Subject: small indoor filming drone, 300 a year

Hello,

We film property tours and sports halls, and sell kit to other crews who do the same. We need a cinewhoop: an FPV quadcopter of the 80 mm class with guarded propellers, flown through doorways and close past furniture. We expect to build 300 a year.

It must carry our stripped action camera: 27 g, body 64 x 38 x 10 mm, lens standing 10 mm out, a 3 mm lug for an M3 bolt, powered from the flight pack. Our packs are three-cell, 11.1 V, 450 mAh, 75C, 60 x 17 x 22 mm, 41 g, with an XT30 plug. We want 0.06 hours (about three and a half minutes) of flying per pack, at an average of 65 W. Packs are changed by hand, without tools.

Ready to film, it should weigh no more than 165 g and fit a case pocket 130 mm wide, 135 mm long and 80 mm deep, camera and pack fitted. It will touch flat walls and door frames at walking pace, 1.5 m/s. The propellers must not strike them and the frame must not bend. Use is indoors or in dry weather, 5 to 35 °C.

The pilot flies by 2.4 GHz radio and analog 5.8 GHz goggles, for which our pilots are licensed. The pilot's view must adjust from level to 20 degrees up. We set up the electronics by USB and don't want to take the frame apart for that.

Parts and labour, without action camera and pack, should stay under 160 euros. We assemble on our own benches and have routers, mills, lathes and printers. Nearby firms do composites, casting, rubber, sheet metal, plastics moulding and circuit boards.

Please send us a proposal.

---

**Room for four rotors**

I start with the rotors, because they set the width. Hover power for a given weight falls as propeller diameter rises. Against a 45 mm propeller, a 40 mm one needs about 45/40 = 1.13 times the power, so 65 W becomes 73 W and the flight drops to 3.2 minutes. A 51 mm propeller with the same gaps would still fit the pocket, but it puts the motors about 90 mm apart on the diagonal, outside the 80 mm class. I take 45 mm, with motors at 29 mm either side of both centre lines: 82 mm on the diagonal.

For the guards I weigh four moulded ducts against an open cage. A duct helps thrust only if the tip gap stays very small, which is hard to hold on a craft that bumps walls, and it needs a mould the full size of the craft for 300 pieces a year. The price aim decides it: two flat plates, 16 mm apart on fourteen M2 hexagon posts, need no tooling. The guard plate is open 48 mm across at each rotor, which leaves 1.5 mm beyond the blade tips, and 0.7 mm at the post pads. The nearest post corners leave at least 1.2 mm.

With posts alone, the rotors' sides would be open by 16 mm. A finger, a shelf edge or the lower edge of a lintel met at a steep lean could then reach a blade. So a rail 10 mm high runs round the open sides of the two rotors on each side of the craft, from the guard plate past the blades. It leaves a slot of 6 mm along the main plate and less at its ends. It keeps the guard's distance from the blade tips: 1.5 mm, and 0.7 mm at the posts.

The propellers go under their motors as pushers. Their outflow then misses the arms, pack and camera, and their thrust pushes each hub onto its motor, so a press fit need carry only torque. I draw and assemble the craft on its back, so the air leaves upwards in the drawing and the landing side is on top.

The action camera and pack both go on the other side of the main plate. Stacking the camera on the pack would make the craft about 95 mm high, since the pack and its pad take 25 mm and the camera with its mount 48 mm. Side by side they give 70.5 mm. They also balance: 41 g at 20 mm behind the centre is 820 g mm, and 27 g at 32 mm ahead is 864 g mm. The pack slides under its band for the last trim.

**What the motors must give**

The parts add up to about 153 g: plates 26, motors 16, pack 41, action camera 27, rotor rails 7, everything else 36. My opening budget of 127 g would show the motors a sixth less loaded than they are, so I judge everything against 153, and the specification line gives that too. Each rotor must lift 0.153 x 9.81 / 4 = 0.38 N. I estimate full thrust at 0.7 to 1 N a rotor, 1.9 to 2.7 times the weight.

I choose bought 1202 outrunners of 6,000 rpm/V, driving directly. Their torque constant is 60 / (2π x 6,000) = 1.6 mN m/A, so the 8 mN m peak takes 5 A. Torque follows thrust, so hovering takes 3.0 to 4.3 mN m against 4 mN m lasting. At the low end of my thrust estimate that is 7% too much, and thrust must be measured early, with the rails and the action camera on; under 0.75 N a rotor, the motors must be larger. Four motors at peak draw 20 A, within the XT30's short-term 30 A and the pack's 75 x 0.45 = 34 A. The propeller's plain bore is 0.01 mm tight on the 1.5 mm shaft. I estimate it slips at 29 mN m, against the peak's 8, but a bore 0.01 mm wider wouldn't grip: the supplier's tolerance must be settled before release.

**Plates that are mostly holes**

The main plate carries everything: 2 mm thick, with a pad for each motor, one 3.8 mm arm towards the centre and three 1.8 mm spokes. The guard plate is 1.5 mm. The choice is carbon laminate or aluminium 7075-T6. Carbon would save about 12 g and springs back after a hard fall. But the two blanks hold about 112 x 110 x 3.5 = 43 cm³ and the finished plates only 9 cm³, so we would buy nearly five times the carbon we use, and it wears cutters. The mass limit leaves room for metal and the price aim favours it. Both plates are drilled and routed in one set-up, with no inside corner under 0.9 mm radius, then tumbled and anodised. I estimate a motor pad's first natural frequency at 1,350 Hz, against 833 Hz at 50,000 rpm. That needs a tap test.

**Soft pieces where it touches**

Four bumpers cover the guard's outer corners and serve as landing feet. They reach 58 mm from the centre line, 2 mm beyond the widest metal. Diagonal corners share a shape, so two hands do for four places. The bumpers, the action camera's mount and the battery plug's holder are TPU. That makes 1,800 soft pieces a year, with lips and forks that bend under blows, so I mould them: solid material has no layers to split. It costs draft on the taller walls and four small moulds.

The two cheeks that clamp the pilot camera are different. They need stiffness to hold its tilt by friction, and their post bores run at right angles to their screw holes, which would need a slide in a mould. I print them in PETG. They slide over the nose posts, and a ledge on each stops the tilt at 0 and 25 degrees.

The two rotor rails are PETG too, printed with the guard's side down, which needs no supports. Each has an eye round every corner post on its side, and feet that stand on the main plate. The end feet have toes outside the plate's edge, so that a finger's push of 10 N can't bend the rail's free ends into the blades. I estimate that it moves an end about 1 mm, of the 1.5 mm there.

**One board, short wires**

One flight board carries motor controllers, gyro, video overlay, receiver and 5 V supply. Separate boards would add height, plugs and labour. It sits on four silicone grommets in a 25.5 mm square pattern turned 45 degrees, 4 mm off the main plate. Its USB-C socket stands upright in the guard's open middle, so the plug goes in from the landing side with the frame closed. A window in the main plate lets a finger reach the underside once the pack is off.

Three motor wires run along each arm under tape. The battery leads pass under the guard's tail bridge, tied there so that a tug doesn't reach the board's solder joints. The pilot camera's twisted lead has a bow of slack for the tilt. The video transmitter is tied to the right waist on a rubber pad, and its stiff antenna lead bends at 10 mm radius.

Assembly runs outwards from the main plate: camera mount and board screws, motors, wired board, posts, pads and transmitter, plug holder, pilot camera, rotor rails, guard, bumpers. The battery leads are soldered to the connector only once its holder is down, because they are too short to follow it over the posts. Propellers go on after the motors have been tested through a current limiter. A propeller pulls off without opening the frame, and four bumper screws free a pair of bumpers.

**Against the brief**

- Width 130 mm: met, 116 mm over the bumpers.
- Length 135 mm: met, about 122 mm from the tilted lens to the plugged-in battery lead, with the action camera upright.
- Height 80 mm: met, 70.5 mm with the action camera upright and under 72 mm at any angle it is set to.
- Mass 165 g: not yet shown. The tally, about 153 g, leaves out the wires and the flight board's components; these must be added and the craft weighed. Without the action camera it is about 126 g, so it can't be sold as under 100 g.
- 80 mm class, the camera, the pack and 11.1 V: met, with 82 mm on the diagonal, an M3 bolt through a 3 mm fork, pack voltage to the camera, and an XT30.
- 0.06 hours at 65 W: to be tested. It takes 3.9 Wh of the pack's 5.0 Wh. At the low thrust estimate, hovering takes 4 x 4.3 mN m x 3,530 rad/s = 61 W at the shafts, so over 65 W in all, and the propeller must then change.
- View level to 20 degrees: met, 0 to 25.
- Pack change without tools: to be shown by a pull test. The holder's grip, an estimated 45 N, must stay above the plug's pull as the TPU creeps, or it needs a stop.
- USB without dismantling: met, the board's upright socket faces the guard's open middle.
- Radio and goggles: met by the receiver and the analog transmitter; range to be tested.
- Walls and door frames at 1.5 m/s: missed so far, as a lintel can bend a rail into the blades. A flat wall or the upright edge of a door frame can't reach the blades. Nor, while the rail holds, can the lower edge of a lintel at a steep lean: a square edge enters the 6 mm slot beside a rail by 6 / 2 = 3 mm at most, and there it stays over 2 mm short of the blades' height. Bending is to be tested, that of the rails too. I estimate the plates bend in a flat fall on concrete from about 0.2 m, which is 2 m/s.
- 5 to 35 °C: to be tested. Dry use needs no sealing. At high throttle the board loses an estimated 4 W and relies on the rotors' draught, so it must not run loaded on the bench without it.
- 160 euros: not shown until parts and labour are priced. Flat plates, aluminium, a single board and bought motors serve it; the four moulds and the printing of the rails work against it.

Some weak spots remain. At the tail the battery plug stands over 6 mm beyond the bumpers and touches first. The pilot's lens is level with the front bumpers. If the craft leans into a wall by more than about 4 degrees at the worst heading, or 6 degrees sideways on, the bare main plate or a rail's toe touches before the bumper. The bumpers must reach beyond all of these before release; the pocket leaves 14 mm of width and 13 mm of length. A shelf edge thinner than 6 mm can still pass beside a rail, and reach a blade if the craft leans, so the rail must reach nearer the main plate. A lintel's edge met at a steep lean can press a rail into the blades: at 1.5 m/s the craft brings 0.153 x 1.5² / 2 = 0.17 J, and a rail's end takes only about 0.01 J over its 1.5 mm. So the rails' ends must be stiffened and held to the guard plate. No craft may go to a crew until the rails have been tried from the side with a test finger and a square edge, the edge at 1.5 m/s too. Above and below, the rotors stay open to a finger, so a card packed with each craft tells crews to disarm the motors by radio before they touch it. The action camera shadows roughly a fifth of the left front rotor's intake and over a quarter of the right one's, which the controller must trim out. There is no fuse; the XT30 is the only isolation. The buyer must still say whether card and plug are enough, or grilles and a fuse must be added.

design.py (build123d, millimetres) builds the pieces and their assembly, and ends with product, the parts list, where each made piece names the folder of its shop programs. Its other words: bodies: what moves as one, the first standing still; joins: how the copies of a body hold; joints: a tree, each at 0 in the pose drawn; holds_by: the pair that keeps a setting, or hand, or load; stops: copies that meet at the end of a range; cables: drawn only; order: each copy with the way it comes from, and how far; show: about six seconds of the product at work; in_place: wound, tied or threaded where it sits; yearly: how many are made in a year; spec: the ratings, loads, sizes and flows of such a product; drives: what moves each axis; balances: it walks, flies, swims or balances. Part 1 of 2:

FILE: design.py
"""Micro cinewhoop quadcopter, 80 mm class, pusher. It lies on its back: the air leaves toward +z, the nose points to -y."""

from math import acos, atan2, cos, degrees, hypot, pi, radians, sin, sqrt, tan

from build123d import *


# ---- Frame
MOTOR_XY = 29  # 82 on the diagonal
DECK = 50  # the motors' face of the main plate, above the floor
MAIN_T, GUARD_T, POST_L, POST_AF = 2, 1.5, 16, 3
M2, M2_PITCH, M2_CLEAR = 2, 0.4, 2.2
ROUTED_R = 0.9  # least inside corner of the plates
MAIN_RING = (23.5, 25.7)  # inner and outer radius
GUARD_RING = (24, 26.2)
POST_CIRCLE, POST_ANGLES, POST_PAD_R = 25.5, (-14, 58), 2.3
SPOKE_ANGLES, SPOKE_W = (*POST_ANGLES, 130), 1.8
ARM_ANGLE, ARM_W = 225, 3.8
MOTOR_PAD_R, MOTOR_PCD, MOTOR_RELIEF = 6.6, 9, 4
SIDE_BAR = (48.3, 50.9)  # inner and outer x
WAIST_X, WAIST_PAD_R = 30.2, 3.3
WAIST_SPAN = hypot(WAIST_X - MOTOR_XY, MOTOR_XY)
WAIST_TAPER = degrees(atan2(-MOTOR_XY, WAIST_X - MOTOR_XY) + acos((GUARD_RING[0] + WAIST_PAD_R) / WAIST_SPAN))  # here the guard's rim runs out straight to the waist's tip
WAIST_WINDOW = (20.5, 27.6)
TAIL_POST, NOSE_POST, SPARE_HOLE_Y = (8.8, 46.2), (9.8, -51), -47.4
TAIL_BRIDGE, NOSE_BRIDGE, NOSE_EDGE, NOTCH_W = (43.8, 49), (-43.6, -39.5), -54.6, 14.2
TIE_HOLE_X, TIE_HOLE_D = 3.3, 2.4
MAIN_TAIL_EDGE, TONGUE_W, TONGUE_END = 49, 17.4, 55.5
SPINE_WINDOWS = [(-26, 6, -21.5, 6), (-41, 9.4, -32.5, 7), (41, 11, 48, 11)]  # y and width at each end
BAND_WINDOW = (22, 38.5)  # its sides follow the rings
CENTRE_WINDOW, CENTRE_WINDOW_R = 24, 6.5  # a finger reaches the board's underside through it
MOUNT_SCREW_Y = -29.5
MAIN_BACK, GUARD_Z = DECK - MAIN_T, DECK + POST_L
GUARD_TOP = GUARD_Z + GUARD_T

# ---- Bumpers, and the draft of all soft pieces
DRAFT, BORE_DRAFT, SHUT_OFF = 1, 0.5, 3
BUMPER_RING, BUMPER_SPAN, BUMPER_END_R, BUMPER_BOSS_R, BUMPER_BLEND = (23.2, 29), (-25, 81.5), 2.2, 2.9, 2
BUMPER_T, BUMPER_SEAT, BUMPER_BORE, LIP_PLAY = 3, 1.2, 3.7, 0.1  # the screws' heads lie 0.5 under the landing face

# ---- Rotor rails
RAIL_T, RAIL_H, RAIL_SIDE, RAIL_END = 1.2, 10, 49, 16.3  # the last two: inner x along the side, and x of both ends
RAIL_FOOT, RAIL_TOE, RAIL_PLAY = (22, 27), 56, 0.2  # x of the end feet, clear of the dipole; y of their toes, outside the main plate's edge

# ---- Motor 1202, 9 slots and 12 poles
BELL_D, BELL_RIM_D, BELL_HUB_D, BELL_TOP, PROP_SEAT, SEAT_D = 15.2, 12.6, 5.6, 7.4, 8, 3.4
BELL_SPOKES, BELL_SPOKE_W, CAP_FOOT = 3, 2.4, 6
SPOKE_GROOVE_W, SPOKE_GROOVE_DEPTH = (0.5, 1.7), 0.4  # width at the hub and at the rim
BASE_D, BASE_T, TUBE_D, TUBE_TOP = 12.6, 2, 5, 6.2
STATOR_D, STATOR_Z, STATOR_T, SLOTS, TOOTH_W, YOKE_D, SHOE_T = 12, 3.4, 2, 9, 1.1, 6.2, 0.5
COIL_W, COIL_H = 2.2, 3.4
POLES, MAGNET_RING, MAGNET_H, FLUX_RING_FOOT = 12, (6.15, 6.85), 2.8, 2.5  # N45SH magnets
SHAFT_D, SHAFT_ENDS, CLIP_GROOVE_D = 1.5, (-0.9, 14.5), 1.1
BEARING_D, BEARING_W, BEARING_SPLIT_D = 4, 2, 2.6  # 681X
SHIM_T, CLIP_T, CLIP_D = 0.2, 0.3, 3

# ---- Propeller, 45 mm, four blades, pitch about 48
BLADES, HUB_D, HUB_H, HUB_DRAFT = 4, 6.6, 5, 1  # its thrust seats it on the bell
HUB_GRIP, HUB_GRIP_L, HUB_LEAD_IN, HUB_RELIEF_D = 0.01, 3.2, 0.5, 1.9  # a plain bore, tight all round: 39 N on or off, 29 N mm
BLADE_Z, BLADE_EDGE, BLADE_CAMBER, BLADE_STEPS = 2.6, 0.12, 0.04, 10
BLADE_ROWS = [  # radius, leading edge, trailing edge, blade angle, thickness
    (2.4, 1.8, -1.7, 35, 1.1),
    (5, 2.5, -2.3, 34, 0.9),
    (8.5, 3.2, -2.7, 32, 0.7),
    (12.5, 3.8, -3.2, 29, 0.6),
    (16, 4, -3.5, 26, 0.5),
    (17.6, 3.9, -3.5, 24, 0.5),
    (19, 3.7, -3.4, 22, 0.45),
    (20.1, 3.4, -3.25, 21, 0.4),
    (21, 3, -3, 20, 0.4),
    (21.9, 1.9, -2.6, 19, 0.35),
    (22.4, 0.2, -2, 19, 0.25),
]
ROTORS = [  # name, side in x, side in y, sense seen from +z, blade angle, bell angle
    ("front right", 1, -1, 1, 0, 100),
    ("front left", -1, -1, -1, -3, 93),
    ("rear left", -1, 1, 1, 43, 60),
    ("rear right", 1, 1, -1, 23, 98),
]

# ---- Flight board, 25.5 mm pattern turned 45 degrees
BOARD_PATTERN, BOARD_T, BOARD_HOLE, EAR_R = 25.5, 1, 3, 3.2
BOARD_HOLE_R = BOARD_PATTERN / sqrt(2)
BOARD_EDGE = [(15.2, 6.9), (10.7, 11.4), (9, 11.4), (4.6, 15.8)]  # one quarter
REAR_EAR = [(4.6, 18.4), (1.8, 21.2)]
NUT_AF, NUT_H = 4, 1.6
GROMMET_D, GROMMET_UNDER, GROMMET_OVER, GROMMET_SQUEEZE = 4.6, 2.4, 1.6, 0.3  # as fitted, and what each nut presses it in
BOARD_Z = DECK + NUT_H + GROMMET_UNDER
BOARD_TOP = BOARD_Z + BOARD_T
PHASE_HOLES, PHASE_HOLE_D = [(10.4, 9.8), (12, 8.2), (13.6, 6.6)], 0.9  # one quarter
PLUG_HOLES, PLUG_HOLE_D = [(13.4, 1.65), (13.4, 2.9), (13.4, 4.15)], 0.55
BATTERY_HOLE, BATTERY_HOLE_D = (5.6, 12.4), 1.6  # plus at +x
CAP_HOLE, CAP_HOLE_D = (3.5, 16.8), 0.7
CAMERA_HOLES = [(-6.6, -11.2), (-6.6, -12.5), (-7.9, -11.2)]  # 5 V, ground, video
VTX_HOLES = [(7.9, -11.2), (6.9, -12.2), (5.9, -13.2), (5.7, -11.3)]  # 5 V, ground, video, control
SIGNAL_HOLE_D = 0.5
AERIAL_SOCKET = (-3.2, -1)  # U.FL, on the underside amid the centre window
USB_AT, USB_W, USB_L, USB_H = (-8, 0), 3.2, 9, 6.5  # USB-C, upright
CAP_D, CAP_L, CAP_Y, CAP_Z, CAP_LEAD_D, CAP_LEAD_PITCH = 6.3, 11, 22, DECK + 9, 0.5, 2.5
CAP_CRIMP, CAP_VENT = (1.6, 0.5), (4, 0.3)  # place and radius; length and width
SHRINK_T, SHRINK_L, SHRINK_END = 0.25, 16, 0.65  # beyond the can it narrows to this share

# ---- Pilot camera, 14 mm nano size, and its cheeks
CAM_W, CAM_FRONT, CAM_BACK, CAM_WALL = 14, -1.8, 3.6, 0.8
CAM_PIVOT = (0, -44.2, DECK + POST_L / 2)
CAM_TILT, CAM_RANGE = 0, (0, 25)
LENS_D, LENS_TIP, LENS_THREAD_D, LOCK_RING_D, LOCK_RING_Y, LOCK_RING_W, LOCK_RING_TEETH = 7.8, -12.8, 7, 9.2, -6.8, 1.5, 24
SOCKET_L, SOCKET_H, SOCKET_Z, SOCKET_WALL, PLUG_GRIP = 3.4, 3.4, -0.6, 0.5, 0.04
SOCKETS = [(-2.2, 5.5), (2.7, 4.3)]  # x and width: three pins for video, two for the menu
PIN_PITCH, PIN_W, SOCKET_WINDOW, LATCH_SLOT = 1.25, 0.35, 1.5, (0.7, 1.4, 0.8)
SLEEVE_D, SLEEVE_BORE, SLEEVE_LEAD_IN = 5.4, 3.6, 0.3  # sleeves pass over a post at any angle, and are clamped between the plates
CHEEK_T, CHEEK_R, LEDGE = 2, 2.5, 0.8

# ---- Tail: XT30 plug, its holder and the receiver's dipole
XT30_W, XT30_H, XT30_L, XT30_PITCH, XT30_WALL, XT30_DEPTH = 10.2, 5.2, 10.4, 5, 0.6, 6
XT30_CUP_D, XT30_CUP_L, XT30_RECESS, XT30_PIN_D, XT30_GRIP_L, LEAD_BEND_R = 2.5, 3, (3.6, 0.8), 2, 5.5, 5.6  # XT30U
XT30_GROOVES, XT30_GROOVE, CUP_SLEEVE_BEND = 6, (0.5, 0.9, 0.15), 42  # a groove's width, length and depth; degrees
XT30_BACK, XT30_SLOPE, XT30_SQUEEZE = (0, 54.1, DECK + 9.3), 62, 0.2  # the collar is this much tight on each side, and holds with about 45 N
HOLDER_WALL, HOLDER_SPAN, COLLAR_BEVEL = 1.2, (1.8, 7.4), 1.2
YOKE_FRONT, YOKE_FLOOR = 48.2, 7
WING_PLAN, WING_R = [(11.4, 46.2), (11.2, 49.5), (6.9, 52)], 2.5  # x and y
WING_TOP, WING_FOOT = (47.5, 12), 7.8  # y and height; height at the collar
DIPOLE_L, DIPOLE_D, DIPOLE_HUB_D, DIPOLE_HUB_L, DIPOLE_Y, DIPOLE_H = 51, 1.3, 2.4, 13.6, 50.8, 4.3
DIPOLE_SLIT, DIPOLE_GROOVE = 1.7, 1.3  # the hub snaps in from below, and its lead leaves forward

# ---- Action camera and mount
ACTION_W, ACTION_H, ACTION_T, ACTION_SEAM, ACTION_WALL, ACTION_R, ACTION_X = 64, 38, 10, 4.5, 0.8, 3, 1.5
ACTION_Y, LUG_W, LUG_R, LUG_RISE = -32, 3, 3.2, 3.4
SADDLE_W, SADDLE_T, CASE_RIBS, CASE_RIB_W, CASE_PLAY = 14, 3, 4, 1.2, 0.2  # they lead the lug's load into the back shell
ACTION_LENS, ACTION_LENS_W, ACTION_LENS_L = (19.5, 13), 22, 10  # x, height above the floor
ACTION_HUMP = (-19, 14, 22, 14, 5.5)  # x, height above the floor, width, height, depth
ACTION_SOCKET = (20.5, 30, 5.5, 3.5, 2.5)  # the same, for the power socket
ACTION_SCREWS = [(ACTION_X + sx * (ACTION_W / 2 - 3), ACTION_H / 2 + sz * (ACTION_H / 2 - 3)) for sx, sz in ((-1, -1), (-1, 1), (1, 1))]
CASE_SCREW_D, CASE_SCREW_L, CASE_BOSS_D, ACTION_BOARD_Y = 1.4, 8, 3.4, (0.5, 1.5)
MOUNT_W, MOUNT_Y, MOUNT_T, FORK_W, FORK_GAP, FORK_HEEL, FORK_R = 15, (-35.2, -15), 2, 9, 3, 8, 3.1  # the bolt draws the fork shut on the lug
NUT_STOP = (1.6, 6.4)  # thickness and height of the two walls that keep the nut from turning
M3, M3_CLEAR, M3_NUT_AF, M3_NUT_H, BOLT_L = 3, 3.2, 5.5, 2.4, 12
PIVOT_Z = ACTION_H + LUG_RISE

# ---- Video transmitter and its antenna
VTX_X, VTX_W, VTX_T, VTX_CAN_H, VTX_PAD_T = (20.5, 36), 13.4, 0.8, 1.8, 2
VTX_SOCKET, UFL_D, UFL_H, UFL_GRIP = (22, 4), 2, 1.2, 0.01  # inboard of the waist tie, which holds the lead down beside its plug
COAX_D, COAX_BEND_R, COAX_KNEE = 1.8, 10, (46, 0)  # RG178 bends no tighter
LOLLIPOP_D, LOLLIPOP_H, LOLLIPOP_NECK, LOLLIPOP_AT = 11, 8, (2.8, 2), (48, 5, 29)
VTX_Z = MAIN_BACK - VTX_PAD_T - VTX_T
COAX_Z = VTX_Z - COAX_D / 2

# ---- Pack, pad and band
PACK_W, PACK_H, PACK_Y, PACK_R = 17, 22, (-10, 50), 2
PAD_W, PAD_Y, PAD_T, HEAD_CLEAR = 16, (13.5, MAIN_TAIL_EDGE), 3, 4.8  # the pad leaves the centre window open
BAND_Y, BAND_T, BAND_SLIT, TAB_L = (21, 31), 0.8, 1, 9
PACK_TOP = MAIN_BACK - PAD_T

# ---- Screws, ties and leads
PAN_D, PAN_H, BUTTON_D, BUTTON_H, KEY_AF = 3.5, 1.3, 3.8, 1.1, 1.3
TIE_W, TIE_T, TIE_HEAD = 1.8, 0.6, (3.2, 3.2, 2.4)
VTX_TIE_X, ARM_TIE_H, ARM_TIE_R, LEAD_SLEEVE = 24.5, 2.2, 20, (8.6, 13.4)  # the last two from the motor
MOTOR_WIRE, SIGNAL_WIRE, BATTERY_WIRE, ACTION_LEAD, RX_COAX, LEAD_BOW = 0.9, 0.8, 1.8, 1.8, 0.8, 2
SIGNAL_BEND_R = 3 * SIGNAL_WIRE

ON_BASE = (Align.CENTER, Align.CENTER, Align.MIN)
QUARTERS = [(sx, sy) for _, sx, sy, *_ in ROTORS]
MOTORS = [(sx * MOTOR_XY, sy * MOTOR_XY) for sx, sy in QUARTERS]
BOARD_SCREWS = [(BOARD_HOLE_R, 0), (0, BOARD_HOLE_R), (-BOARD_HOLE_R, 0), (0, -BOARD_HOLE_R)]


def polar(radius, angle):
    return radius * cos(radians(angle)), radius * sin(radians(angle))


def from_motor(radius, angle, sx=1, sy=1):
    """A point at radius and angle from the rear right motor, mirrored into a quarter."""
    x, y = polar(radius, angle)
    return sx * (MOTOR_XY + x), sy * (MOTOR_XY + y)


def pair(x, y):
    return [(x, y), (-x, y)]


CORNER_POSTS = [from_motor(POST_CIRCLE, a, *q) for q in QUARTERS for a in POST_ANGLES]
POSTS = CORNER_POSTS + pair(WAIST_X, 0) + pair(*TAIL_POST) + pair(*NOSE_POST)
MOTOR_SCREWS = [from_motor(MOTOR_PCD / 2, ARM_ANGLE + 45 + 90 * k, *q) for q in QUARTERS for k in range(4)]


def strip(x0, x1, y0, y1, radius=0, mode=Mode.ADD):
    """A rectangle between two x and two y, in the open sketch."""
    with Locations(((x0 + x1) / 2, (y0 + y1) / 2)):
        if radius:
            RectangleRounded(abs(x1 - x0), abs(y1 - y0), radius, mode=mode)
        else:
            Rectangle(abs(x1 - x0), abs(y1 - y0), mode=mode)


def corners(sketch):
    """The vertices at which a sketch's outline has a kink."""
    found = []
    for vertex in sketch.vertices():
        ways = [e.tangent_at(t) for e in sketch.edges() for t in (0, 1) if (e @ t - Vector(vertex)).length < 1e-5]
        if len(ways) == 2 and ways[0].cross(ways[1]).length > 0.01:
            found.append(vertex)
    return found


def four_ways(sketch):
    """A sketch of the rear right quarter and its three mirror images."""
    half = sketch + mirror(sketch, Plane.YZ, mode=Mode.PRIVATE)
    return half + mirror(half, Plane.XZ, mode=Mode.PRIVATE)


# ---- Plates


def rotor_windows():
    """The four openings round one motor pad, between its arm and three spokes."""
    with BuildSketch() as windows:
        with Locations((MOTOR_XY, MOTOR_XY)):
            Circle(MAIN_RING[0])
            Circle(MOTOR_PAD_R, mode=Mode.SUBTRACT)
            for angle, width in [*((a, SPOKE_W) for a in SPOKE_ANGLES), (ARM_ANGLE, ARM_W)]:
                Rectangle(MAIN_RING[1], width, rotation=angle, align=(Align.MIN, Align.CENTER), mode=Mode.SUBTRACT)
        fillet(corners(windows), 1.2)
    return windows.sketch


def between_rings(x0, x1, radius):
    """An opening from x0 to x1 between the two rings of the right side."""
    with BuildSketch() as window:
        strip(x0, x1, -MOTOR_XY / 2, MOTOR_XY / 2)
        with Locations((MOTOR_XY, MOTOR_XY), (MOTOR_XY, -MOTOR_XY)):
            Circle(radius, mode=Mode.SUBTRACT)
        fillet(corners(window), ROUTED_R)
    return window.sketch


def spine_windows():
    with BuildSketch() as windows:
        strip(-MOTOR_XY / 2, MOTOR_XY / 2, *BAND_WINDOW)
        with Locations(pair(MOTOR_XY, MOTOR_XY)):
            Circle(MAIN_RING[1], mode=Mode.SUBTRACT)
        for y0, w0, y1, w1 in SPINE_WINDOWS:
            Polygon((-w0 / 2, y0), (w0 / 2, y0), (w1 / 2, y1), (-w1 / 2, y1), align=None)
        fillet(corners(windows), ROUTED_R)
    return windows.sketch


def make_main_plate():
    windows = four_ways(rotor_windows())
    webs = [between_rings(*WAIST_WINDOW, MAIN_RING[1]), between_rings(WAIST_X + WAIST_PAD_R, SIDE_BAR[0], MAIN_RING[1])]
    spine = spine_windows()
    with BuildPart() as plate:
        with BuildSketch() as outline:
            with Locations(MOTORS):
                Circle(MAIN_RING[1])
            strip(-SIDE_BAR[1], SIDE_BAR[1], -MOTOR_XY, MOTOR_XY)
            strip(-MOTOR_XY, MOTOR_XY, -MOTOR_XY - MAIN_RING[1], MAIN_TAIL_EDGE)
            strip(-TONGUE_W / 2, TONGUE_W / 2, 0, TONGUE_END)  # seats the plug holder
            strip(-NOTCH_W / 2, NOTCH_W / 2, 2 * NOSE_EDGE, NOSE_BRIDGE[0], mode=Mode.SUBTRACT)
            with Locations(CORNER_POSTS):
                Circle(POST_PAD_R)
            fillet(corners(outline), 1.2)
            add([windows, spine], mode=Mode.SUBTRACT)
            for web in webs:
                add([web, web.mirror(Plane.YZ)], mode=Mode.SUBTRACT)
            RectangleRounded(CENTRE_WINDOW, CENTRE_WINDOW, CENTRE_WINDOW_R, rotation=45, mode=Mode.SUBTRACT)
        extrude(amount=MAIN_T)
        with Locations(*POSTS, *MOTOR_SCREWS, *BOARD_SCREWS, (0, MOUNT_SCREW_Y), *pair(NOSE_POST[0], SPARE_HOLE_Y)):
            Hole(M2_CLEAR / 2)
        with Locations(MOTORS):
            Hole(MOTOR_RELIEF / 2)
    return plate.part


def guard_opening():
    """The one opening of the guard: four lobes, bounded by the bridges and the waist's tips."""
    leave = from_motor(GUARD_RING[0], WAIST_TAPER)
    x, y = polar(WAIST_PAD_R, WAIST_TAPER + 180)
    touch = (WAIST_X + x, y)
    with BuildSketch() as opening:
        with Locations(MOTORS):
            Circle(GUARD_RING[0])
        strip(-MOTOR_XY / 2, MOTOR_XY / 2, NOSE_BRIDGE[1], TAIL_BRIDGE[0])
        waist = [(WAIST_X, 0), touch, leave, (MOTOR_XY, MOTOR_XY)]
        outline = [*waist, *((-x, y) for x, y in waist[::-1]), *((-x, -y) for x, y in waist[1:]), *((x, -y) for x, y in waist[:0:-1])]
        Polygon(*outline, align=None)
        with Locations(pair(WAIST_X, 0)):
            Circle(WAIST_PAD_R, mode=Mode.SUBTRACT)
        with Locations(CORNER_POSTS):
            Circle(POST_PAD_R, mode=Mode.SUBTRACT)
        fillet(corners(opening), 1.2)
    return opening.sketch


def guard_web():
    """The three-cornered window in the guard's right side."""
    leave = from_motor(GUARD_RING[1], WAIST_TAPER)
    tip = (WAIST_X, leave[1] - (leave[0] - WAIST_X) * tan(radians(90 + WAIST_TAPER)))
    far = from_motor(GUARD_RING[1], -degrees(atan2(sqrt(GUARD_RING[1] ** 2 - (SIDE_BAR[0] - MOTOR_XY) ** 2), SIDE_BAR[0] - MOTOR_XY)))
    with BuildSketch() as web:
        with BuildLine():
            Line(tip, leave)
            RadiusArc(leave, far, -GUARD_RING[1])
            Polyline(far, (far[0], 0), (WAIST_X, 0), tip)
        make_face()
        mirror(about=Plane.XZ)
        with Locations((WAIST_X, 0)):
            Circle(WAIST_PAD_R, mode=Mode.SUBTRACT)
        fillet(corners(web), ROUTED_R)
    return web.sketch


def make_guard_plate():
    opening, web = guard_opening(), guard_web()
    with BuildPart() as plate:
        with BuildSketch() as outline:
            with Locations(MOTORS):
                Circle(GUARD_RING[1])
            strip(-SIDE_BAR[1], SIDE_BAR[1], -MOTOR_XY, MOTOR_XY)
            strip(-MOTOR_XY, MOTOR_XY, NOSE_EDGE, TAIL_BRIDGE[1])
            strip(-NOTCH_W / 2, NOTCH_W / 2, 2 * NOSE_EDGE, NOSE_BRIDGE[0], mode=Mode.SUBTRACT)  # clears the lens
            with Locations(CORNER_POSTS):
                Circle(POST_PAD_R)
            fillet(corners(outline), 1.5)
            add([opening, web, web.mirror(Plane.YZ)], mode=Mode.SUBTRACT)
        extrude(amount=GUARD_T)
        with Locations(*POSTS, *pair(NOSE_POST[0], SPARE_HOLE_Y)):
            Hole(M2_CLEAR / 2)
        with Locations(pair(TIE_HOLE_X, TAIL_POST[1])):
            Hole(TIE_HOLE_D / 2)
    return plate.part


# ---- Bumpers and holders


def sector(inner, outer, start, end):
    """A face between two radii and two angles."""
    with BuildSketch() as face:
        with BuildLine():
            a, b = CenterArc((0, 0), inner, start, end - start), CenterArc((0, 0), outer, start, end - start)
            Line(a @ 0, b @ 0)
            Line(a @ 1, b @ 1)
        make_face()
    return face.sketch


def drafted(sketch, height, angle):
    """A flat sketch on z = 0, drawn up or down to a height; its walls lean in by the angle."""
    with BuildPart() as prism:
        extrude(sketch, height, dir=(0, 0, 1))
        walls = [face for face in prism.faces() if abs(face.normal_at().Z) < 0.5]
        draft(walls, Plane.XY if height > 0 else -Plane.XY, angle)
    return prism.part


def bumper_recess():
    """The room inside a bumper's lip, for the guard's rim and post pads."""
    with BuildSketch() as rim:
        Circle(GUARD_RING[1] + LIP_PLAY)
        with Locations([polar(POST_CIRCLE, a) for a in POST_ANGLES]):
            Circle(POST_PAD_R + LIP_PLAY)
        fillet(corners(rim), 1.5)
    return drafted(rim.sketch, -GUARD_T, -SHUT_OFF)


def make_bumper_right():
    """About its motor's axis, the seat on z = 0; a lip covers the guard's outer edge."""
    screws = [polar(POST_CIRCLE, a) for a in POST_ANGLES]
    arc, recess = sector(*BUMPER_RING, *BUMPER_SPAN), bumper_recess()
    with BuildSketch() as plan:
        add(arc)
        fillet(plan.vertices(), BUMPER_END_R)
        with Locations(screws):
            Circle(BUMPER_BOSS_R)
        fillet(corners(plan), BUMPER_BLEND)
    body = drafted(plan.sketch, GUARD_T + BUMPER_T, DRAFT)
    with BuildPart() as bumper:
        with Locations((0, 0, -GUARD_T)):
            add(body)
        add(recess, mode=Mode.SUBTRACT)
        with Locations(Plane.XY.offset(BUMPER_T)), Locations(screws):
            CounterBoreHole(M2_CLEAR / 2, BUMPER_BORE / 2, BUMPER_T - BUMPER_SEAT)
    return bumper.part


def make_bumper_left():
    return mirror(make_bumper_right(), Plane.YZ)


def hexagon(across_flats, rotation=0, mode=Mode.ADD):
    RegularPolygon(across_flats / 2, 6, major_radius=False, rotation=rotation, mode=mode)


def sleeve_bore(draft=0):
    """The bore for a post, about its middle, with a lead-in at each end."""
    waist, half = SLEEVE_BORE / 2, POST_L / 2
    mouth = waist + (half - SLEEVE_LEAD_IN) * tan(radians(draft))
    with BuildPart() as bore:
        with BuildSketch(Plane.XZ):
            Polygon((0, 0), (waist, 0), (mouth, half - SLEEVE_LEAD_IN), (mouth + SLEEVE_LEAD_IN, half), (0, half), align=None)
        revolve(axis=Axis.Z)
        mirror(about=Plane.XY)
    return bore.part


def make_cheek_right():
    """About the camera's pivot. The ledge ahead of the case ends its swing both ways"""
    post, bore = (NOSE_POST[0], NOSE_POST[1] - CAM_PIVOT[1]), sleeve_bore()
    with BuildPart() as cheek:
        with BuildSketch(Plane.YZ.offset(CAM_W / 2 - LEDGE)):
            Circle(CHEEK_R)
            Polygon((post[1], -POST_L / 2), (post[1] + 2, -POST_L / 2), polar(CHEEK_R, -45), polar(CHEEK_R, 45), (post[1] + 2, POST_L / 2), (post[1], POST_L / 2), align=None)
        extrude(amount=CHEEK_T + LEDGE)
        with Locations(post):
            Cylinder(SLEEVE_D / 2, POST_L)
        with BuildSketch(Plane.YZ.offset(CAM_W / 2)):
            for tilt in CAM_RANGE:
                with Locations(Rot(0, 0, tilt)):
                    strip(CAM_FRONT, CAM_W, -CAM_W, CAM_W)
        extrude(amount=-2 * LEDGE, mode=Mode.SUBTRACT)
        with Locations(post):
            add(bore, mode=Mode.SUBTRACT)
        with Locations(Plane.YZ):
            Hole(M2_CLEAR / 2, 2 * CAM_W)
    return cheek.part


def make_cheek_left():
    return mirror(make_cheek_right(), Plane.YZ)


def make_rail_right():
    """On the main plate's face, round the open sides of both right rotors; its top lies against the guard."""
    motors, posts = ([(x, y) for x, y in places if x > 0] for places in (MOTORS, CORNER_POSTS))
    with BuildPart() as rail:
        with BuildSketch(Plane.XY.offset(POST_L)):
            with Locations(motors):
                Circle(GUARD_RING[0] + RAIL_T)
            strip(MOTOR_XY, RAIL_SIDE + RAIL_T, -MOTOR_XY, MOTOR_XY)
            strip(0, RAIL_SIDE, -MOTOR_XY, MOTOR_XY, mode=Mode.SUBTRACT)
            with Locations(motors):
                Circle(GUARD_RING[0], mode=Mode.SUBTRACT)
            strip(0, RAIL_END, -2 * MOTOR_XY, 2 * MOTOR_XY, mode=Mode.SUBTRACT)
            with Locations(posts):
                Circle(SLEEVE_D / 2)
            with Locations(motors):  # the eyes come no nearer to the blades than the guard's post pads
                Circle(POST_CIRCLE - POST_PAD_R, mode=Mode.SUBTRACT)
            with Locations(posts):
                Circle(SLEEVE_BORE / 2, mode=Mode.SUBTRACT)
        extrude(amount=-RAIL_H)
        with BuildSketch():  # the feet
            for side in (-1, 1):
                strip(*RAIL_FOOT, side * MOTOR_XY, side * RAIL_TOE)
            with Locations(motors):
                Circle(GUARD_RING[0], mode=Mode.SUBTRACT)
            strip(RAIL_SIDE, RAIL_SIDE + RAIL_T, -2, 2)
        extrude(amount=POST_L)
        with BuildSketch():  # the toes
            for side in (-1, 1):
                strip(*RAIL_FOOT, side * MOTOR_XY, side * RAIL_TOE)
            with Locations(motors):
                Circle(MAIN_RING[1] + RAIL_PLAY, mode=Mode.SUBTRACT)
            strip(0, MOTOR_XY, -MOTOR_XY - MAIN_RING[1] - RAIL_PLAY, 0, mode=Mode.SUBTRACT)
        extrude(amount=-MAIN_T)
    return rail.part


def make_rail_left():
    return mirror(make_rail_right(), Plane.YZ)


def xt30_plane(drop=0):
    """On the plug's solder face; z runs toward its mouth."""
    return Plane(Vector(XT30_BACK) - (0, 0, drop), (1, 0, 0), (0, cos(radians(XT30_SLOPE)), -sin(radians(XT30_SLOPE))))


def xt30_outline(inset=0):
    """The XT30's keyed section: round at minus, square at plus."""
    with BuildSketch() as section:
        Rectangle(XT30_W - 2 * inset, XT30_H - 2 * inset)
        fillet(section.vertices().group_by(Axis.X)[0], 2.2 - inset)
        fillet(section.vertices().group_by(Axis.X)[-1], 0.9 - inset)
    return section.sketch


def on_xt30(along, up):
    """y and height of a point beside the plug: along its axis from the solder face, and across it."""
    point = xt30_plane(DECK).from_local_coords((0, -up, along))
    return point.Y, point.Z


def xt30_pocket():
    """The collar's bore. Seen along the posts, its roof and its bed lie side by side."""
    with BuildPart() as pocket:
        with BuildSketch(xt30_plane(DECK).offset(HOLDER_SPAN[0])):
            RectangleRounded(XT30_W - 2 * XT30_SQUEEZE, XT30_H - 2 * XT30_SQUEEZE, 0.5)
        extrude(amount=HOLDER_SPAN[1] - HOLDER_SPAN[0])
    return pocket.part


def dipole_seat():
    """A keyhole across the holder's underside, and a groove forward from it."""
    lean = DIPOLE_H * tan(radians(SHUT_OFF))
    with BuildPart() as seat:
        with BuildSketch(Plane.YZ), Locations((DIPOLE_Y, 0)):
            Trapezoid(DIPOLE_SLIT + 2 * lean, DIPOLE_H, 90 - SHUT_OFF, align=(Align.CENTER, Align.MIN))
            with Locations((0, DIPOLE_H)):
                Circle(DIPOLE_HUB_D / 2)
        extrude(amount=2 * TAIL_POST[0], both=True)
        with BuildSketch(Plane.XZ.offset(-DIPOLE_Y)):
            Trapezoid(DIPOLE_GROOVE + 2 * lean, DIPOLE_H + RX_COAX, 90 - SHUT_OFF, align=(Align.CENTER, Align.MIN))
        extrude(amount=DIPOLE_Y - TAIL_POST[1])
    return seat.part


def holder_blank():
    """The plan of the wings and the collar, drawn up to the posts' height. The keyhole's core shuts on these walls."""
    with BuildSketch() as plan:
        side = [(XT30_W / 2, YOKE_FRONT), (TAIL_POST[0] - 1, TAIL_POST[1]), *WING_PLAN, (WING_PLAN[-1][0], XT30_BACK[1] + XT30_L)]
        Polygon(*[(-x, y) for x, y in side[::-1]], *side, align=None)
        fillet(plan.vertices().filter_by_position(Axis.Y, WING_PLAN[1][1] - 0.1, XT30_BACK[1]), WING_R)
    return drafted(plan.sketch, POST_L, SHUT_OFF)


def make_plug_holder():
    """Two sleeves on the tail posts, whose wings flow into a collar round the XT30."""
    slope, roof = tan(radians(XT30_SLOPE)), XT30_H / 2 + HOLDER_WALL
    back, end, bed = on_xt30(HOLDER_SPAN[0], roof), on_xt30(HOLDER_SPAN[1], roof), on_xt30(HOLDER_SPAN[0], XT30_SQUEEZE - XT30_H / 2)
    toe, valley = (end[0] - end[1] * slope, 0), (back[0] - (back[1] - WING_FOOT) * slope, WING_FOOT)
    yoke, pocket, bore, seat = holder_blank(), xt30_pocket(), sleeve_bore(BORE_DRAFT), dipole_seat()
    with BuildPart() as channel:  # between the wings, for the plug's back and the leads
        with BuildSketch(Plane.YZ):
            Polygon((0, YOKE_FLOOR), (bed[0] - (YOKE_FLOOR - bed[1]) / slope, YOKE_FLOOR), bed, back, (back[0], POST_L), (0, POST_L), align=None)
        extrude(amount=XT30_W / 2 + 0.1, both=True)
        draft(channel.faces().filter_by(Axis.X), Plane.XY.offset(YOKE_FLOOR), -DRAFT)
    with BuildPart() as holder:
        add(yoke)
        with BuildSketch(Plane.YZ):
            Polygon((0, 0), toe, end, back, valley, WING_TOP, (0, WING_TOP[1]), align=None)
        extrude(amount=2 * TAIL_POST[0], both=True, mode=Mode.INTERSECT)
        top = holder.faces().filter_by(Plane(Vector(), z_dir=xt30_plane().y_dir))[0]
        chamfer([e for e in top.edges() if abs(e.center().X) > 1], COLLAR_BEVEL)
        with Locations(pair(*TAIL_POST)):
            Cone(SLEEVE_D / 2 + POST_L * tan(radians(BORE_DRAFT)), SLEEVE_D / 2, POST_L, align=ON_BASE)
        add([channel.part, pocket], mode=Mode.SUBTRACT)
        with Locations([(x, y, POST_L / 2) for x, y in pair(*TAIL_POST)]):
            add(bore, mode=Mode.SUBTRACT)
        add(seat, mode=Mode.SUBTRACT)
    return holder.part


def make_camera_mount():
    """Its seat on z = 0."""
    pivot = (ACTION_Y, PIVOT_Z - MAIN_BACK)
    toe, crown, heel = (Vector(pivot) + polar(FORK_R, angle) for angle in (180 + DRAFT, 270, 320))
    with BuildSketch() as wall:
        strip(-MOUNT_W / 2 + 0.3, -FORK_GAP / 2 - 1.5, -NUT_STOP[0] / 2, NUT_STOP[0] / 2)
    stop = drafted(wall.sketch, -MOUNT_T - NUT_STOP[1], BORE_DRAFT)
    with BuildPart() as mount:
        with BuildSketch(Plane.YZ.offset(FORK_GAP / 2)):
            with BuildLine():
                Polyline(heel, (ACTION_Y + FORK_HEEL, -MOUNT_T), (MOUNT_Y[0], -MOUNT_T), toe)
                ThreePointArc(toe, crown, heel)
            make_face()
        extrude(amount=(FORK_W - FORK_GAP) / 2)
        draft(mount.faces().filter_by(Axis.X), -Plane.XY.offset(pivot[1]), BORE_DRAFT)
        mirror(about=Plane.YZ)
        with BuildSketch():
            strip(-MOUNT_W / 2, MOUNT_W / 2, *MOUNT_Y, 1.2)
        extrude(amount=-MOUNT_T)
        with Locations((0, ACTION_Y)), GridLocations(0, M3_NUT_AF + NUT_STOP[0], 1, 2):
            add(stop)
        with Locations(Plane.YZ), Locations(pivot):
            Hole(M3_CLEAR / 2, MOUNT_W)
        with Locations(Plane.XY.offset(-MOUNT_T)), Locations((0, MOUNT_SCREW_Y)):  # room for the screw's head and its key
            Cone(BUTTON_D / 2 + 0.3, BUTTON_D / 2 + 0.1, FORK_R - pivot[1], align=(Align.CENTER, Align.CENTER, Align.MAX), mode=Mode.SUBTRACT)
        with Locations((0, MOUNT_SCREW_Y), BOARD_SCREWS[3]):
            Hole(M2_CLEAR / 2, MOUNT_T)
    return mount.part


# ---- Bought: the propellers


def blade_point(row, u, side, sense):
    """A point of a blade's section: u from 0 at the trailing edge to 1, side 1 on the pressure face, -1 on the suction face."""
    radius, lead, trail, angle, thick = row
    y, bulge = trail + u * (lead - trail), 4 * u * (1 - u)
    depth = BLADE_EDGE + (thick / cos(radians(angle)) - BLADE_EDGE) * 2.6 * u * sqrt(1 - u)  # thickest a third behind the round nose
    return Vector(radius, sense * y, BLADE_Z - y * tan(radians(angle)) - BLADE_CAMBER * (lead - trail) * bulge + side * depth / 2)


def propeller(sense):
    sections = []
    for row in BLADE_ROWS:
        over, under = ([blade_point(row, 1 - (k / BLADE_STEPS) ** 2, side, sense) for k in range(BLADE_STEPS + 1)] for side in (1, -1))
        pressure, suction = (Edge.make_spline(points, parameters=list(range(BLADE_STEPS + 1))) for points in (over, under[::-1]))
        sections.append(Face(Wire([pressure, Edge.make_line(over[-1], under[-1]), suction, Edge.make_line(under[0], over[0])])))
    lean, bore, relief = HUB_H / 2 * tan(radians(HUB_DRAFT)), (SHAFT_D - HUB_GRIP) / 2, HUB_LEAD_IN + HUB_GRIP_L
    with BuildPart() as prop:
        with BuildSketch(Plane.XZ):
            outside = [(HUB_D / 2 - lean, 0), (HUB_D / 2, BLADE_Z), (HUB_D / 2 - lean, HUB_H)]
            Polygon(*outside, (HUB_RELIEF_D / 2, HUB_H), (HUB_RELIEF_D / 2, relief), (bore, relief), (bore, HUB_LEAD_IN), (bore + HUB_LEAD_IN / 2, 0), align=None)
        revolve(axis=Axis.Z)
        blade = loft(sections, mode=Mode.PRIVATE)
        with PolarLocations(0, BLADES):
            add(blade)
    return prop.part


def make_propeller_ccw():
    return propeller(1)


def make_propeller_cw():
    return propeller(-1)


# ---- Flight board and pads


def board_outline():
    with BuildSketch() as outline:
        right = [(EAR_R, -BOARD_HOLE_R + 0.8), *((x, -y) for x, y in BOARD_EDGE[-2::-1]), *BOARD_EDGE, *REAR_EAR]
        Polygon(*right, *((-x, y) for x, y in right[::-1]), align=None)
        SlotCenterToCenter(2 * BOARD_HOLE_R, 2 * EAR_R)
        with Locations((0, -BOARD_HOLE_R / 2)):
            SlotCenterToCenter(BOARD_HOLE_R, 2 * EAR_R, rotation=90)
        fillet(corners(outline), 0.6)
    return outline.sketch


def make_flight_board():
    outline = board_outline()
    with BuildPart() as board:
        extrude(outline, BOARD_T)
        with Locations(BOARD_SCREWS):
            Hole(BOARD_HOLE / 2)
        with Locations([(sx * x, sy * y) for sx, sy in QUARTERS for x, y in PHASE_HOLES]):
            Hole(PHASE_HOLE_D / 2)
        with Locations([(sx * x, sy * y) for sx, sy in QUARTERS for x, y in PLUG_HOLES]):
            Hole(PLUG_HOLE_D / 2)
        with Locations(pair(*BATTERY_HOLE)):
            Hole(BATTERY_HOLE_D / 2)
        with Locations(pair(*CAP_HOLE)):
            Hole(CAP_HOLE_D / 2)
        with Locations(*CAMERA_HOLES, *VTX_HOLES):
            Hole(SIGNAL_HOLE_D / 2)
    return board.part


def make_battery_pad():
    with BuildPart() as pad:
        with BuildSketch() as outline:
            strip(-PAD_W / 2, PAD_W / 2, *PAD_Y)
            for x, y in pair(*TAIL_POST):  # clear of the screw heads
                strip(x - HEAD_CLEAR / 2, x + HEAD_CLEAR / 2, y - HEAD_CLEAR / 2, PAD_Y[1], mode=Mode.SUBTRACT)
            fillet(outline.vertices(), 0.6)
        extrude(amount=PAD_T)
        with Locations(BOARD_SCREWS[1]):
            Hole(HEAD_CLEAR / 2)
    return pad.part


def make_transmitter_pad():
    with BuildPart() as pad:
        with BuildSketch():
            strip(*VTX_X, -VTX_W / 2, VTX_W / 2, 1)
        extrude(amount=VTX_PAD_T)
        with Locations((WAIST_X, 0)):  # clear of the screw head
            Hole(HEAD_CLEAR / 2)
    return pad.part


# ---- Bought: the motor


def ring(outer_d, inner_d, z0, z1):
    with BuildPart() as part:
        with BuildSketch(Plane.XY.offset(z0)):
            Circle(outer_d / 2)
            Circle(inner_d / 2, mode=Mode.SUBTRACT)
        extrude(amount=z1 - z0)
    return part.part


def make_motor_base():
    with BuildPart() as base:
        with BuildSketch():
            Circle(BASE_D / 2)
            with PolarLocations(BASE_D / 2, 4, 45):
                Circle(2.2, mode=Mode.SUBTRACT)  # air ways; the leads leave by one
        extrude(amount=BASE_T)
        Cylinder(TUBE_D / 2, TUBE_TOP, align=ON_BASE)
        Hole(BEARING_D / 2 - 0.4)
        for z in (0, TUBE_TOP - BEARING_W):
            with Locations((0, 0, z)):
                Cylinder(BEARING_D / 2, BEARING_W, align=ON_BASE, mode=Mode.SUBTRACT)
        with PolarLocations(MOTOR_PCD / 2, 4):
            Hole(M2 / 2)
    return base.part


def make_motor_stator():
    with BuildPart() as core:
        with BuildSketch(Plane.XY.offset(STATOR_Z)):
            Circle(STATOR_D / 2)
            Circle(STATOR_D / 2 - SHOE_T, mode=Mode.SUBTRACT)
            with PolarLocations(STATOR_D / 2, SLOTS, 180 / SLOTS):
                Rectangle(3 * SHOE_T, 0.9, mode=Mode.SUBTRACT)
            with PolarLocations(0, SLOTS):
                Rectangle(STATOR_D / 2 - SHOE_T / 2, TOOTH_W, align=(Align.MIN, Align.CENTER))
            Circle(YOKE_D / 2)
            Circle(TUBE_D / 2, mode=Mode.SUBTRACT)
        extrude(amount=STATOR_T)
    return core.part


def make_motor_winding():
    start, end, middle = YOKE_D / 2 + 0.05, STATOR_D / 2 - SHOE_T - 0.15, STATOR_Z + STATOR_T / 2
    with BuildPart() as coil:
        with BuildSketch(Plane.YZ.offset(start)), Locations((0, middle)):
            RectangleRounded(COIL_W, COIL_H, 0.9)
            Rectangle(TOOTH_W, STATOR_T, mode=Mode.SUBTRACT)
        extrude(amount=end - start)
    links = ring(YOKE_D + 1, YOKE_D - 0.4, middle - COIL_H / 2 + 0.1, STATOR_Z - 0.1)
    with BuildPart() as winding:
        add(links)  # the wires from coil to coil
        with PolarLocations(0, SLOTS):
            add(coil.part)
    return winding.part


def make_bearing_outer():
    return ring(BEARING_D, BEARING_SPLIT_D + 0.1, 0, BEARING_W)


def make_bearing_inner():
    return ring(BEARING_SPLIT_D, SHAFT_D, 0, BEARING_W)


def make_motor_cap():
    with BuildPart() as cap:
        with BuildSketch(Plane.XY.offset(CAP_FOOT)):
            Circle(BELL_D / 2)
            Circle(BELL_RIM_D / 2, mode=Mode.SUBTRACT)
        extrude(amount=BELL_TOP - CAP_FOOT)
        chamfer(cap.edges().group_by(Axis.Z)[-1].sort_by(SortBy.RADIUS)[-1], 0.3)
        with Locations((0, 0, BELL_TOP - 1)):
            with PolarLocations(0, BELL_SPOKES):
                Box(BELL_RIM_D / 2 + 0.3, BELL_SPOKE_W, 1, align=(Align.MIN, Align.CENTER, Align.MIN))
            Cylinder(BELL_HUB_D / 2, 1, align=ON_BASE)
            Cylinder(SEAT_D / 2, PROP_SEAT - BELL_TOP + 1, align=ON_BASE)
        with Locations((0, 0, TUBE_TOP)):
            Cylinder(BEARING_SPLIT_D / 2 - 0.1, 1, align=ON_BASE)  # bears on the inner ring
        with BuildSketch(Plane.XY.offset(BELL_TOP)), PolarLocations(0, BELL_SPOKES):  # a widening groove along each spoke
            ends = [(BELL_HUB_D / 2 + 0.5, SPOKE_GROOVE_W[0] / 2), (BELL_D / 2, SPOKE_GROOVE_W[1] / 2)]
            Polygon(*((x, -y) for x, y in ends), *ends[::-1], align=None)
        extrude(amount=-SPOKE_GROOVE_DEPTH, mode=Mode.SUBTRACT)
        Hole(SHAFT_D / 2)
    return cap.part


def make_flux_ring():
    return ring(BELL_D, 2 * MAGNET_RING[1], FLUX_RING_FOOT, CAP_FOOT)


def make_magnets():
    with BuildPart() as magnets:
        with BuildSketch(Plane.XY.offset(STATOR_Z + (STATOR_T - MAGNET_H) / 2)):
            Circle(MAGNET_RING[1])
            Circle(MAGNET_RING[0], mode=Mode.SUBTRACT)
            with PolarLocations(MAGNET_RING[1] - 0.15, POLES):  # the glue joins them at the back
                Rectangle(2, 0.6, align=(Align.MAX, Align.CENTER), mode=Mode.SUBTRACT)
        extrude(amount=MAGNET_H)
    return magnets.part


def make_motor_shaft():
    groove = ring(2 * SHAFT_D, CLIP_GROOVE_D, -SHIM_T - CLIP_T, -SHIM_T)
    with BuildPart() as shaft:
        with Locations((0, 0, SHAFT_ENDS[0])):
            Cylinder(SHAFT_D / 2, SHAFT_ENDS[1] - SHAFT_ENDS[0], align=ON_BASE)
        chamfer(shaft.edges().filter_by(GeomType.CIRCLE), 0.2)
        add(groove, mode=Mode.SUBTRACT)
    return shaft.part


def make_motor_shim():
    return ring(BEARING_SPLIT_D - 0.1, SHAFT_D, -SHIM_T, 0)


def make_motor_clip():
    with BuildPart() as clip:
        with BuildSketch(Plane.XY.offset(-SHIM_T)):
            Circle(CLIP_D / 2)
            Circle(CLIP_GROOVE_D / 2, mode=Mode.SUBTRACT)
            strip(0, CLIP_D, -0.4, 0.4, mode=Mode.SUBTRACT)
        extrude(amount=-CLIP_T)
    return clip.part


# ---- Bought: fasteners


def shank(diameter, length):
    with BuildPart() as part:
        with Locations((0, 0, -length)):
            Cylinder(diameter / 2, length, align=ON_BASE)
        chamfer(part.edges().group_by(Axis.Z)[0], 0.12 * diameter)
    return part.part


def make_pan_screw(length):
    stem = shank(M2, length)
    with BuildPart() as screw:
        Cylinder(PAN_D / 2, PAN_H, align=ON_BASE)
        fillet(screw.edges().group_by(Axis.Z)[-1], 0.7)
        with BuildSketch(Plane.XZ):
            Polygon((-0.4, 0.2), (0.4, 0.2), (1.1, PAN_H), (-1.1, PAN_H), align=None)
        wing = extrude(amount=0.25, both=True, mode=Mode.SUBTRACT)
        add(wing.rotate(Axis.Z, 90), mode=Mode.SUBTRACT)
        add(stem)
    return screw.part


def make_button_screw(length, diameter=M2):
    stem, k = shank(diameter, length), diameter / M2
    with BuildPart() as screw:
        with BuildSketch(Plane.XZ):
            with BuildLine():
                rim = Polyline((k, k * BUTTON_H), (0, k * BUTTON_H), (0, 0), (k * BUTTON_D / 2, 0), (k * BUTTON_D / 2, 0.25 * k))
                RadiusArc(rim @ 1, rim @ 0, -2 * k)
            make_face()
        revolve(axis=Axis.Z)
        with BuildSketch(Plane.XY.offset(k * BUTTON_H)):
            hexagon(round(k * KEY_AF, 1))
        extrude(amount=-0.9 * k, mode=Mode.SUBTRACT)
        add(stem)
    return screw.part


def make_nut(bore=M2, across_flats=NUT_AF, height=NUT_H):
    with BuildPart() as nut:
        Cylinder(across_flats * 0.6, height, align=ON_BASE)
        chamfer(nut.edges().filter_by(GeomType.CIRCLE), across_flats * 0.11)
        with BuildSketch():
            hexagon(across_flats)
        extrude(amount=height, mode=Mode.INTERSECT)
        Hole(bore / 2)
    return nut.part


def make_post():
    return make_nut(M2, POST_AF, POST_L)


def make_grommet():
    groove = ring(2 * GROMMET_D, BOARD_HOLE, 0, BOARD_T)
    with BuildPart() as grommet:
        with Locations((0, 0, -GROMMET_UNDER - GROMMET_SQUEEZE)):
            Cylinder(GROMMET_D / 2, GROMMET_UNDER + BOARD_T + GROMMET_OVER + 2 * GROMMET_SQUEEZE, align=ON_BASE)
        fillet(grommet.edges().filter_by(GeomType.CIRCLE), 0.5)
        add(groove, mode=Mode.SUBTRACT)
        Hole(M2 / 2 + 0.02)
    return grommet.part


def loop(width, z0, z1, length, wall, radius=0.4):
    """A band along x, drawn tight round a bundle of that width from z0 to z1."""
    with BuildPart() as band:
        with BuildSketch(Plane.YZ), Locations((0, (z0 + z1) / 2)):
            RectangleRounded(width + 2 * wall, z1 - z0 + 2 * wall, radius + wall)
            Rectangle(width, z1 - z0, mode=Mode.SUBTRACT)
        extrude(amount=length / 2, both=True)
    return band.part


def tie(width, z0, z1, head):
    band = loop(width, z0, z1, TIE_W, TIE_T)
    with BuildPart() as part:
        with Locations(head):
            Box(*TIE_HEAD)
        fillet(part.edges(), 0.4)
        with Locations(Vector(head) + (0, 0, TIE_HEAD[2] / 2)):
            Box(TIE_W, 1.4, 1.4, mode=Mode.SUBTRACT)
        add(band)
    return part.part


def make_waist_tie():
    return tie(VTX_W, VTX_Z - VTX_CAN_H - DECK, 0, (0, 2.5, TIE_HEAD[2] / 2))


def make_tail_tie():
    """Draws the battery leads up against the tail bridge."""
    width = 2 * TIE_HOLE_X - TIE_T - 0.4
    return tie(width, -GUARD_T - BATTERY_WIRE, 0, (0, (width + TIE_HEAD[1]) / 2, -GUARD_T - TIE_HEAD[2] / 2 - 0.1))


def make_arm_tie():
    """Round the arm, its motor's wires and the action camera's lead beside them."""
    return tie(ARM_W + ACTION_LEAD, -MAIN_T, ARM_TIE_H, (0, (ARM_W + ACTION_LEAD + TIE_HEAD[1]) / 2, 0.5))


def make_lead_sleeve():
    return loop(ARM_W, -MAIN_T, MOTOR_WIRE + 0.3, LEAD_SLEEVE[1] - LEAD_SLEEVE[0], SHRINK_T, 0.3)


# ---- Bought: electrics


def make_usb_socket():
    """Upright on the board, its mouth toward the guard's open middle."""
    with BuildPart() as socket:
        with BuildSketch():
            RectangleRounded(USB_W, USB_L, 1.5)
        extrude(amount=USB_H)
        with BuildSketch(Plane.XY.offset(USB_H)):
            RectangleRounded(USB_W - 0.6, USB_L - 0.6, 1.2)
            Rectangle(0.7, 6.7, mode=Mode.SUBTRACT)  # the tongue with the contacts
        extrude(amount=-5, mode=Mode.SUBTRACT)
    return socket.part


def make_capacitor():
    """Lying along y, with its leads bent round the rear screw into the board."""
    with BuildPart() as cap:
        with Locations(Plane.XZ.offset(-CAP_Y - CAP_L / 2)):
            Cylinder(CAP_D / 2, CAP_L)
        fillet(cap.edges().filter_by(GeomType.CIRCLE), 0.5)
        with Locations(Plane.XZ.offset(-CAP_Y - CAP_CRIMP[0])):
            Torus(CAP_D / 2 + CAP_CRIMP[1] / 2, CAP_CRIMP[1], mode=Mode.SUBTRACT)
        with BuildSketch(Plane.XZ.offset(-CAP_Y - CAP_L)):
            Rectangle(*CAP_VENT)
            Rectangle(*CAP_VENT, rotation=90)
        extrude(amount=CAP_VENT[1] / 2, mode=Mode.SUBTRACT)
        for side in (1, -1):
            x, y = side * CAP_HOLE[0], CAP_HOLE[1]
            way = [(side * CAP_LEAD_PITCH / 2, CAP_Y + 1, 0), (side * CAP_LEAD_PITCH / 2, CAP_Y - 1, 0), (x, CAP_Y - 1.8, 0), (x, y, 0), (x, y, BOARD_Z - CAP_Z - 0.5)]
            with BuildLine() as lead:
                FilletPolyline(*way, radius=0.6)
            with BuildSketch(Plane(way[0], z_dir=(0, -1, 0))):
                Circle(CAP_LEAD_D / 2)
            sweep(path=lead.line)
    return cap.part


def sleeve_section(wall, share=1):
    """Round the can and the lead beside it."""
    big, small, apart = share * CAP_D / 2 + wall, share * (BATTERY_WIRE / 2 + 0.15) + wall, share * (CAP_D / 2 + BATTERY_WIRE / 2 + 0.1)
    lean = degrees(acos((big - small) / apart))
    (bx, by), (sx, sy) = polar(big, lean), polar(small, lean)
    with BuildSketch() as section:
        with BuildLine():
            ThreePointArc((bx, by), (-big, 0), (bx, -by))
            Line((bx, -by), (apart + sx, -sy))
            ThreePointArc((apart + sx, -sy), (apart + small, 0), (apart + sx, sy))
            Line((apart + sx, sy), (bx, by))
        make_face()
    return section.sketch


def make_capacitor_sleeve():
    """Clear shrink tube round the can and the red battery lead."""
    stations = [(0, 1), (CAP_L + 0.5, 1), (SHRINK_L, SHRINK_END)]
    outer, inner = ([Plane.XZ.offset(-CAP_Y - along) * sleeve_section(wall, share) for along, share in stations] for wall in (SHRINK_T, 0))
    with BuildPart() as sleeve:
        loft(outer, ruled=True)
        loft(inner, ruled=True, mode=Mode.SUBTRACT)
    return sleeve.part

def make_xt30_male():
    """The solder face on z = 0, with the two cups standing out of it."""
    outer, inner = xt30_outline(), xt30_outline(XT30_WALL)
    with BuildPart() as plug:
        extrude(outer, XT30_L)
        with BuildSketch(Plane.XY.offset(XT30_L)):
            add(inner)
        extrude(amount=-XT30_DEPTH, mode=Mode.SUBTRACT)
        with BuildSketch(), GridLocations(XT30_PITCH, 0, 2, 1):
            Circle(XT30_RECESS[0] / 2)
        extrude(amount=XT30_RECESS[1], mode=Mode.SUBTRACT)
        with BuildSketch():
            Rectangle(XT30_PITCH, XT30_CUP_D)
        extrude(amount=XT30_RECESS[1] / 2, mode=Mode.SUBTRACT)
        with Locations((0.6, 0, XT30_RECESS[1] + XT30_GROOVE[1] / 2)), GridLocations(2 * XT30_GROOVE[0], XT30_H, XT30_GROOVES, 2):
            Box(XT30_GROOVE[0], 2 * XT30_GROOVE[2], XT30_GROOVE[1], mode=Mode.SUBTRACT)  # the finger grip
        with GridLocations(XT30_PITCH, 0, 2, 1):
            Cylinder(XT30_PIN_D / 2, XT30_L - 1, align=ON_BASE)
        with BuildSketch(Plane.XY.offset(XT30_RECESS[1])), GridLocations(XT30_PITCH, 0, 2, 1):
            Circle(XT30_CUP_D / 2)
        extrude(amount=-XT30_RECESS[1] - XT30_CUP_L)
    return plug.part


def make_cup_sleeve():
    """The shrink tube over a solder cup; beyond the cup it follows the lead's bend."""
    tube = ring(XT30_CUP_D + 2 * SHRINK_T, XT30_CUP_D - PLUG_GRIP, -XT30_CUP_L, XT30_RECESS[1])
    with BuildPart() as cup:
        with BuildSketch(Plane.XY.offset(-XT30_CUP_L)):
            Circle(XT30_CUP_D / 2 + 0.1)
            Circle(BATTERY_WIRE / 2 + 0.1, mode=Mode.SUBTRACT)
        revolve(axis=Axis((0, LEAD_BEND_R, -XT30_CUP_L), (1, 0, 0)), revolution_arc=CUP_SLEEVE_BEND)
        add(tube)
    return cup.part


def make_xt30_female():
    outer, nose = xt30_outline(), xt30_outline(XT30_WALL)
    with BuildPart() as plug:
        with BuildSketch(Plane.XY.offset(XT30_L)):
            add(outer)
        extrude(amount=XT30_GRIP_L)
        with BuildSketch(Plane.XY.offset(XT30_L)):
            add(nose)
        extrude(amount=0.3 - XT30_DEPTH)
        with GridLocations(XT30_PITCH, 0, 2, 1):
            Cylinder(XT30_PIN_D / 2, XT30_L - 0.5, align=ON_BASE, mode=Mode.SUBTRACT)
    return plug.part


def make_dipole():
    with BuildPart() as dipole, Locations(Plane.YZ):
        Cylinder(DIPOLE_D / 2, DIPOLE_L)
        Cylinder(DIPOLE_HUB_D / 2, DIPOLE_HUB_L)
    return dipole.part


def make_pilot_case():
    with BuildPart() as case:
        with BuildSketch(Plane.XZ.offset(-CAM_BACK)):
            RectangleRounded(CAM_W, CAM_W, 0.6)
        extrude(amount=CAM_BACK - CAM_FRONT)
        with BuildSketch(Plane.XZ.offset(-CAM_FRONT)):
            RectangleRounded(LOCK_RING_D, LOCK_RING_D, 0.8)
        extrude(amount=1)
        with BuildSketch(Plane.XZ.offset(-CAM_FRONT)):
            Circle(LENS_D / 2 + 0.2)
        extrude(amount=CAM_FRONT - LOCK_RING_Y)
        with BuildSketch(Plane.XZ.offset(CAM_WALL - CAM_BACK)):  # room for the sensor board
            Rectangle(CAM_W - 2 * CAM_WALL, CAM_W - 2 * CAM_WALL)
        extrude(amount=1.3, mode=Mode.SUBTRACT)
        with BuildSketch(Plane.XZ.offset(CAM_WALL - CAM_BACK)):
            Circle(LENS_THREAD_D / 2)
        extrude(amount=CAM_W, mode=Mode.SUBTRACT)
        for side in (1, -1):
            with Locations(Plane((side * CAM_W / 2, 0, 0), z_dir=(side, 0, 0))):
                Cylinder(M2 / 2, 6, mode=Mode.SUBTRACT)
    return case.part


def make_pilot_sensor():
    with BuildPart() as board:
        with BuildSketch(Plane.XZ.offset(CAM_WALL - CAM_BACK)):
            Rectangle(CAM_W - 2 * CAM_WALL, CAM_W - 2 * CAM_WALL)
        extrude(amount=0.8)
        with BuildSketch(Plane.XZ.offset(CAM_WALL - CAM_BACK)):
            Rectangle(6, 5)  # the 1/3 inch sensor
        extrude(amount=1.5)
    return board.part


def make_pilot_lens():
    neck = LOCK_RING_Y - LOCK_RING_W - 1
    with BuildPart() as lens:
        with BuildSketch():
            Polygon((0, 0), (0, LENS_TIP + 0.2), (2.4, LENS_TIP + 0.6), (LENS_D / 2 - 0.6, LENS_TIP), (LENS_D / 2, LENS_TIP), (LENS_D / 2, neck), (LENS_THREAD_D / 2, neck), (LENS_THREAD_D / 2, 0), align=None)
        revolve(axis=Axis.Y)
    return lens.part


def make_lock_ring():
    with BuildPart() as lock:
        with BuildSketch(Plane.XZ.offset(-LOCK_RING_Y)):
            Circle(LOCK_RING_D / 2)
            with PolarLocations(LOCK_RING_D / 2, LOCK_RING_TEETH):
                Rectangle(0.7, 0.5, mode=Mode.SUBTRACT)
            Circle(LENS_THREAD_D / 2, mode=Mode.SUBTRACT)
        extrude(amount=LOCK_RING_W)
    return lock.part


def make_pilot_sockets():
    with BuildPart() as sockets:
        for x, width in SOCKETS:
            with Locations((x, CAM_BACK, SOCKET_Z)):
                Box(width, SOCKET_L, SOCKET_H, align=(Align.CENTER, Align.MIN, Align.CENTER))
        for x, width in SOCKETS:
            with Locations((x, CAM_BACK + 1, SOCKET_Z)):
                Box(width - 2 * SOCKET_WALL, SOCKET_L, SOCKET_H - 2 * SOCKET_WALL, align=(Align.CENTER, Align.MIN, Align.CENTER), mode=Mode.SUBTRACT)
            with Locations((x, CAM_BACK + SOCKET_L, SOCKET_Z)):  # the window for the plug's catch
                Box(width - 4 * SOCKET_WALL + 0.4, SOCKET_WINDOW, SOCKET_H, align=(Align.CENTER, Align.MAX, Align.MIN), mode=Mode.SUBTRACT)
        with BuildSketch(Plane.XZ.offset(-CAM_BACK)), Locations((SOCKETS[1][0], SOCKET_Z)), GridLocations(PIN_PITCH, 0, 2, 1):
            Rectangle(PIN_W, PIN_W)  # the empty menu socket shows its pins
        extrude(amount=SOCKET_WALL - SOCKET_L)
    return sockets.part
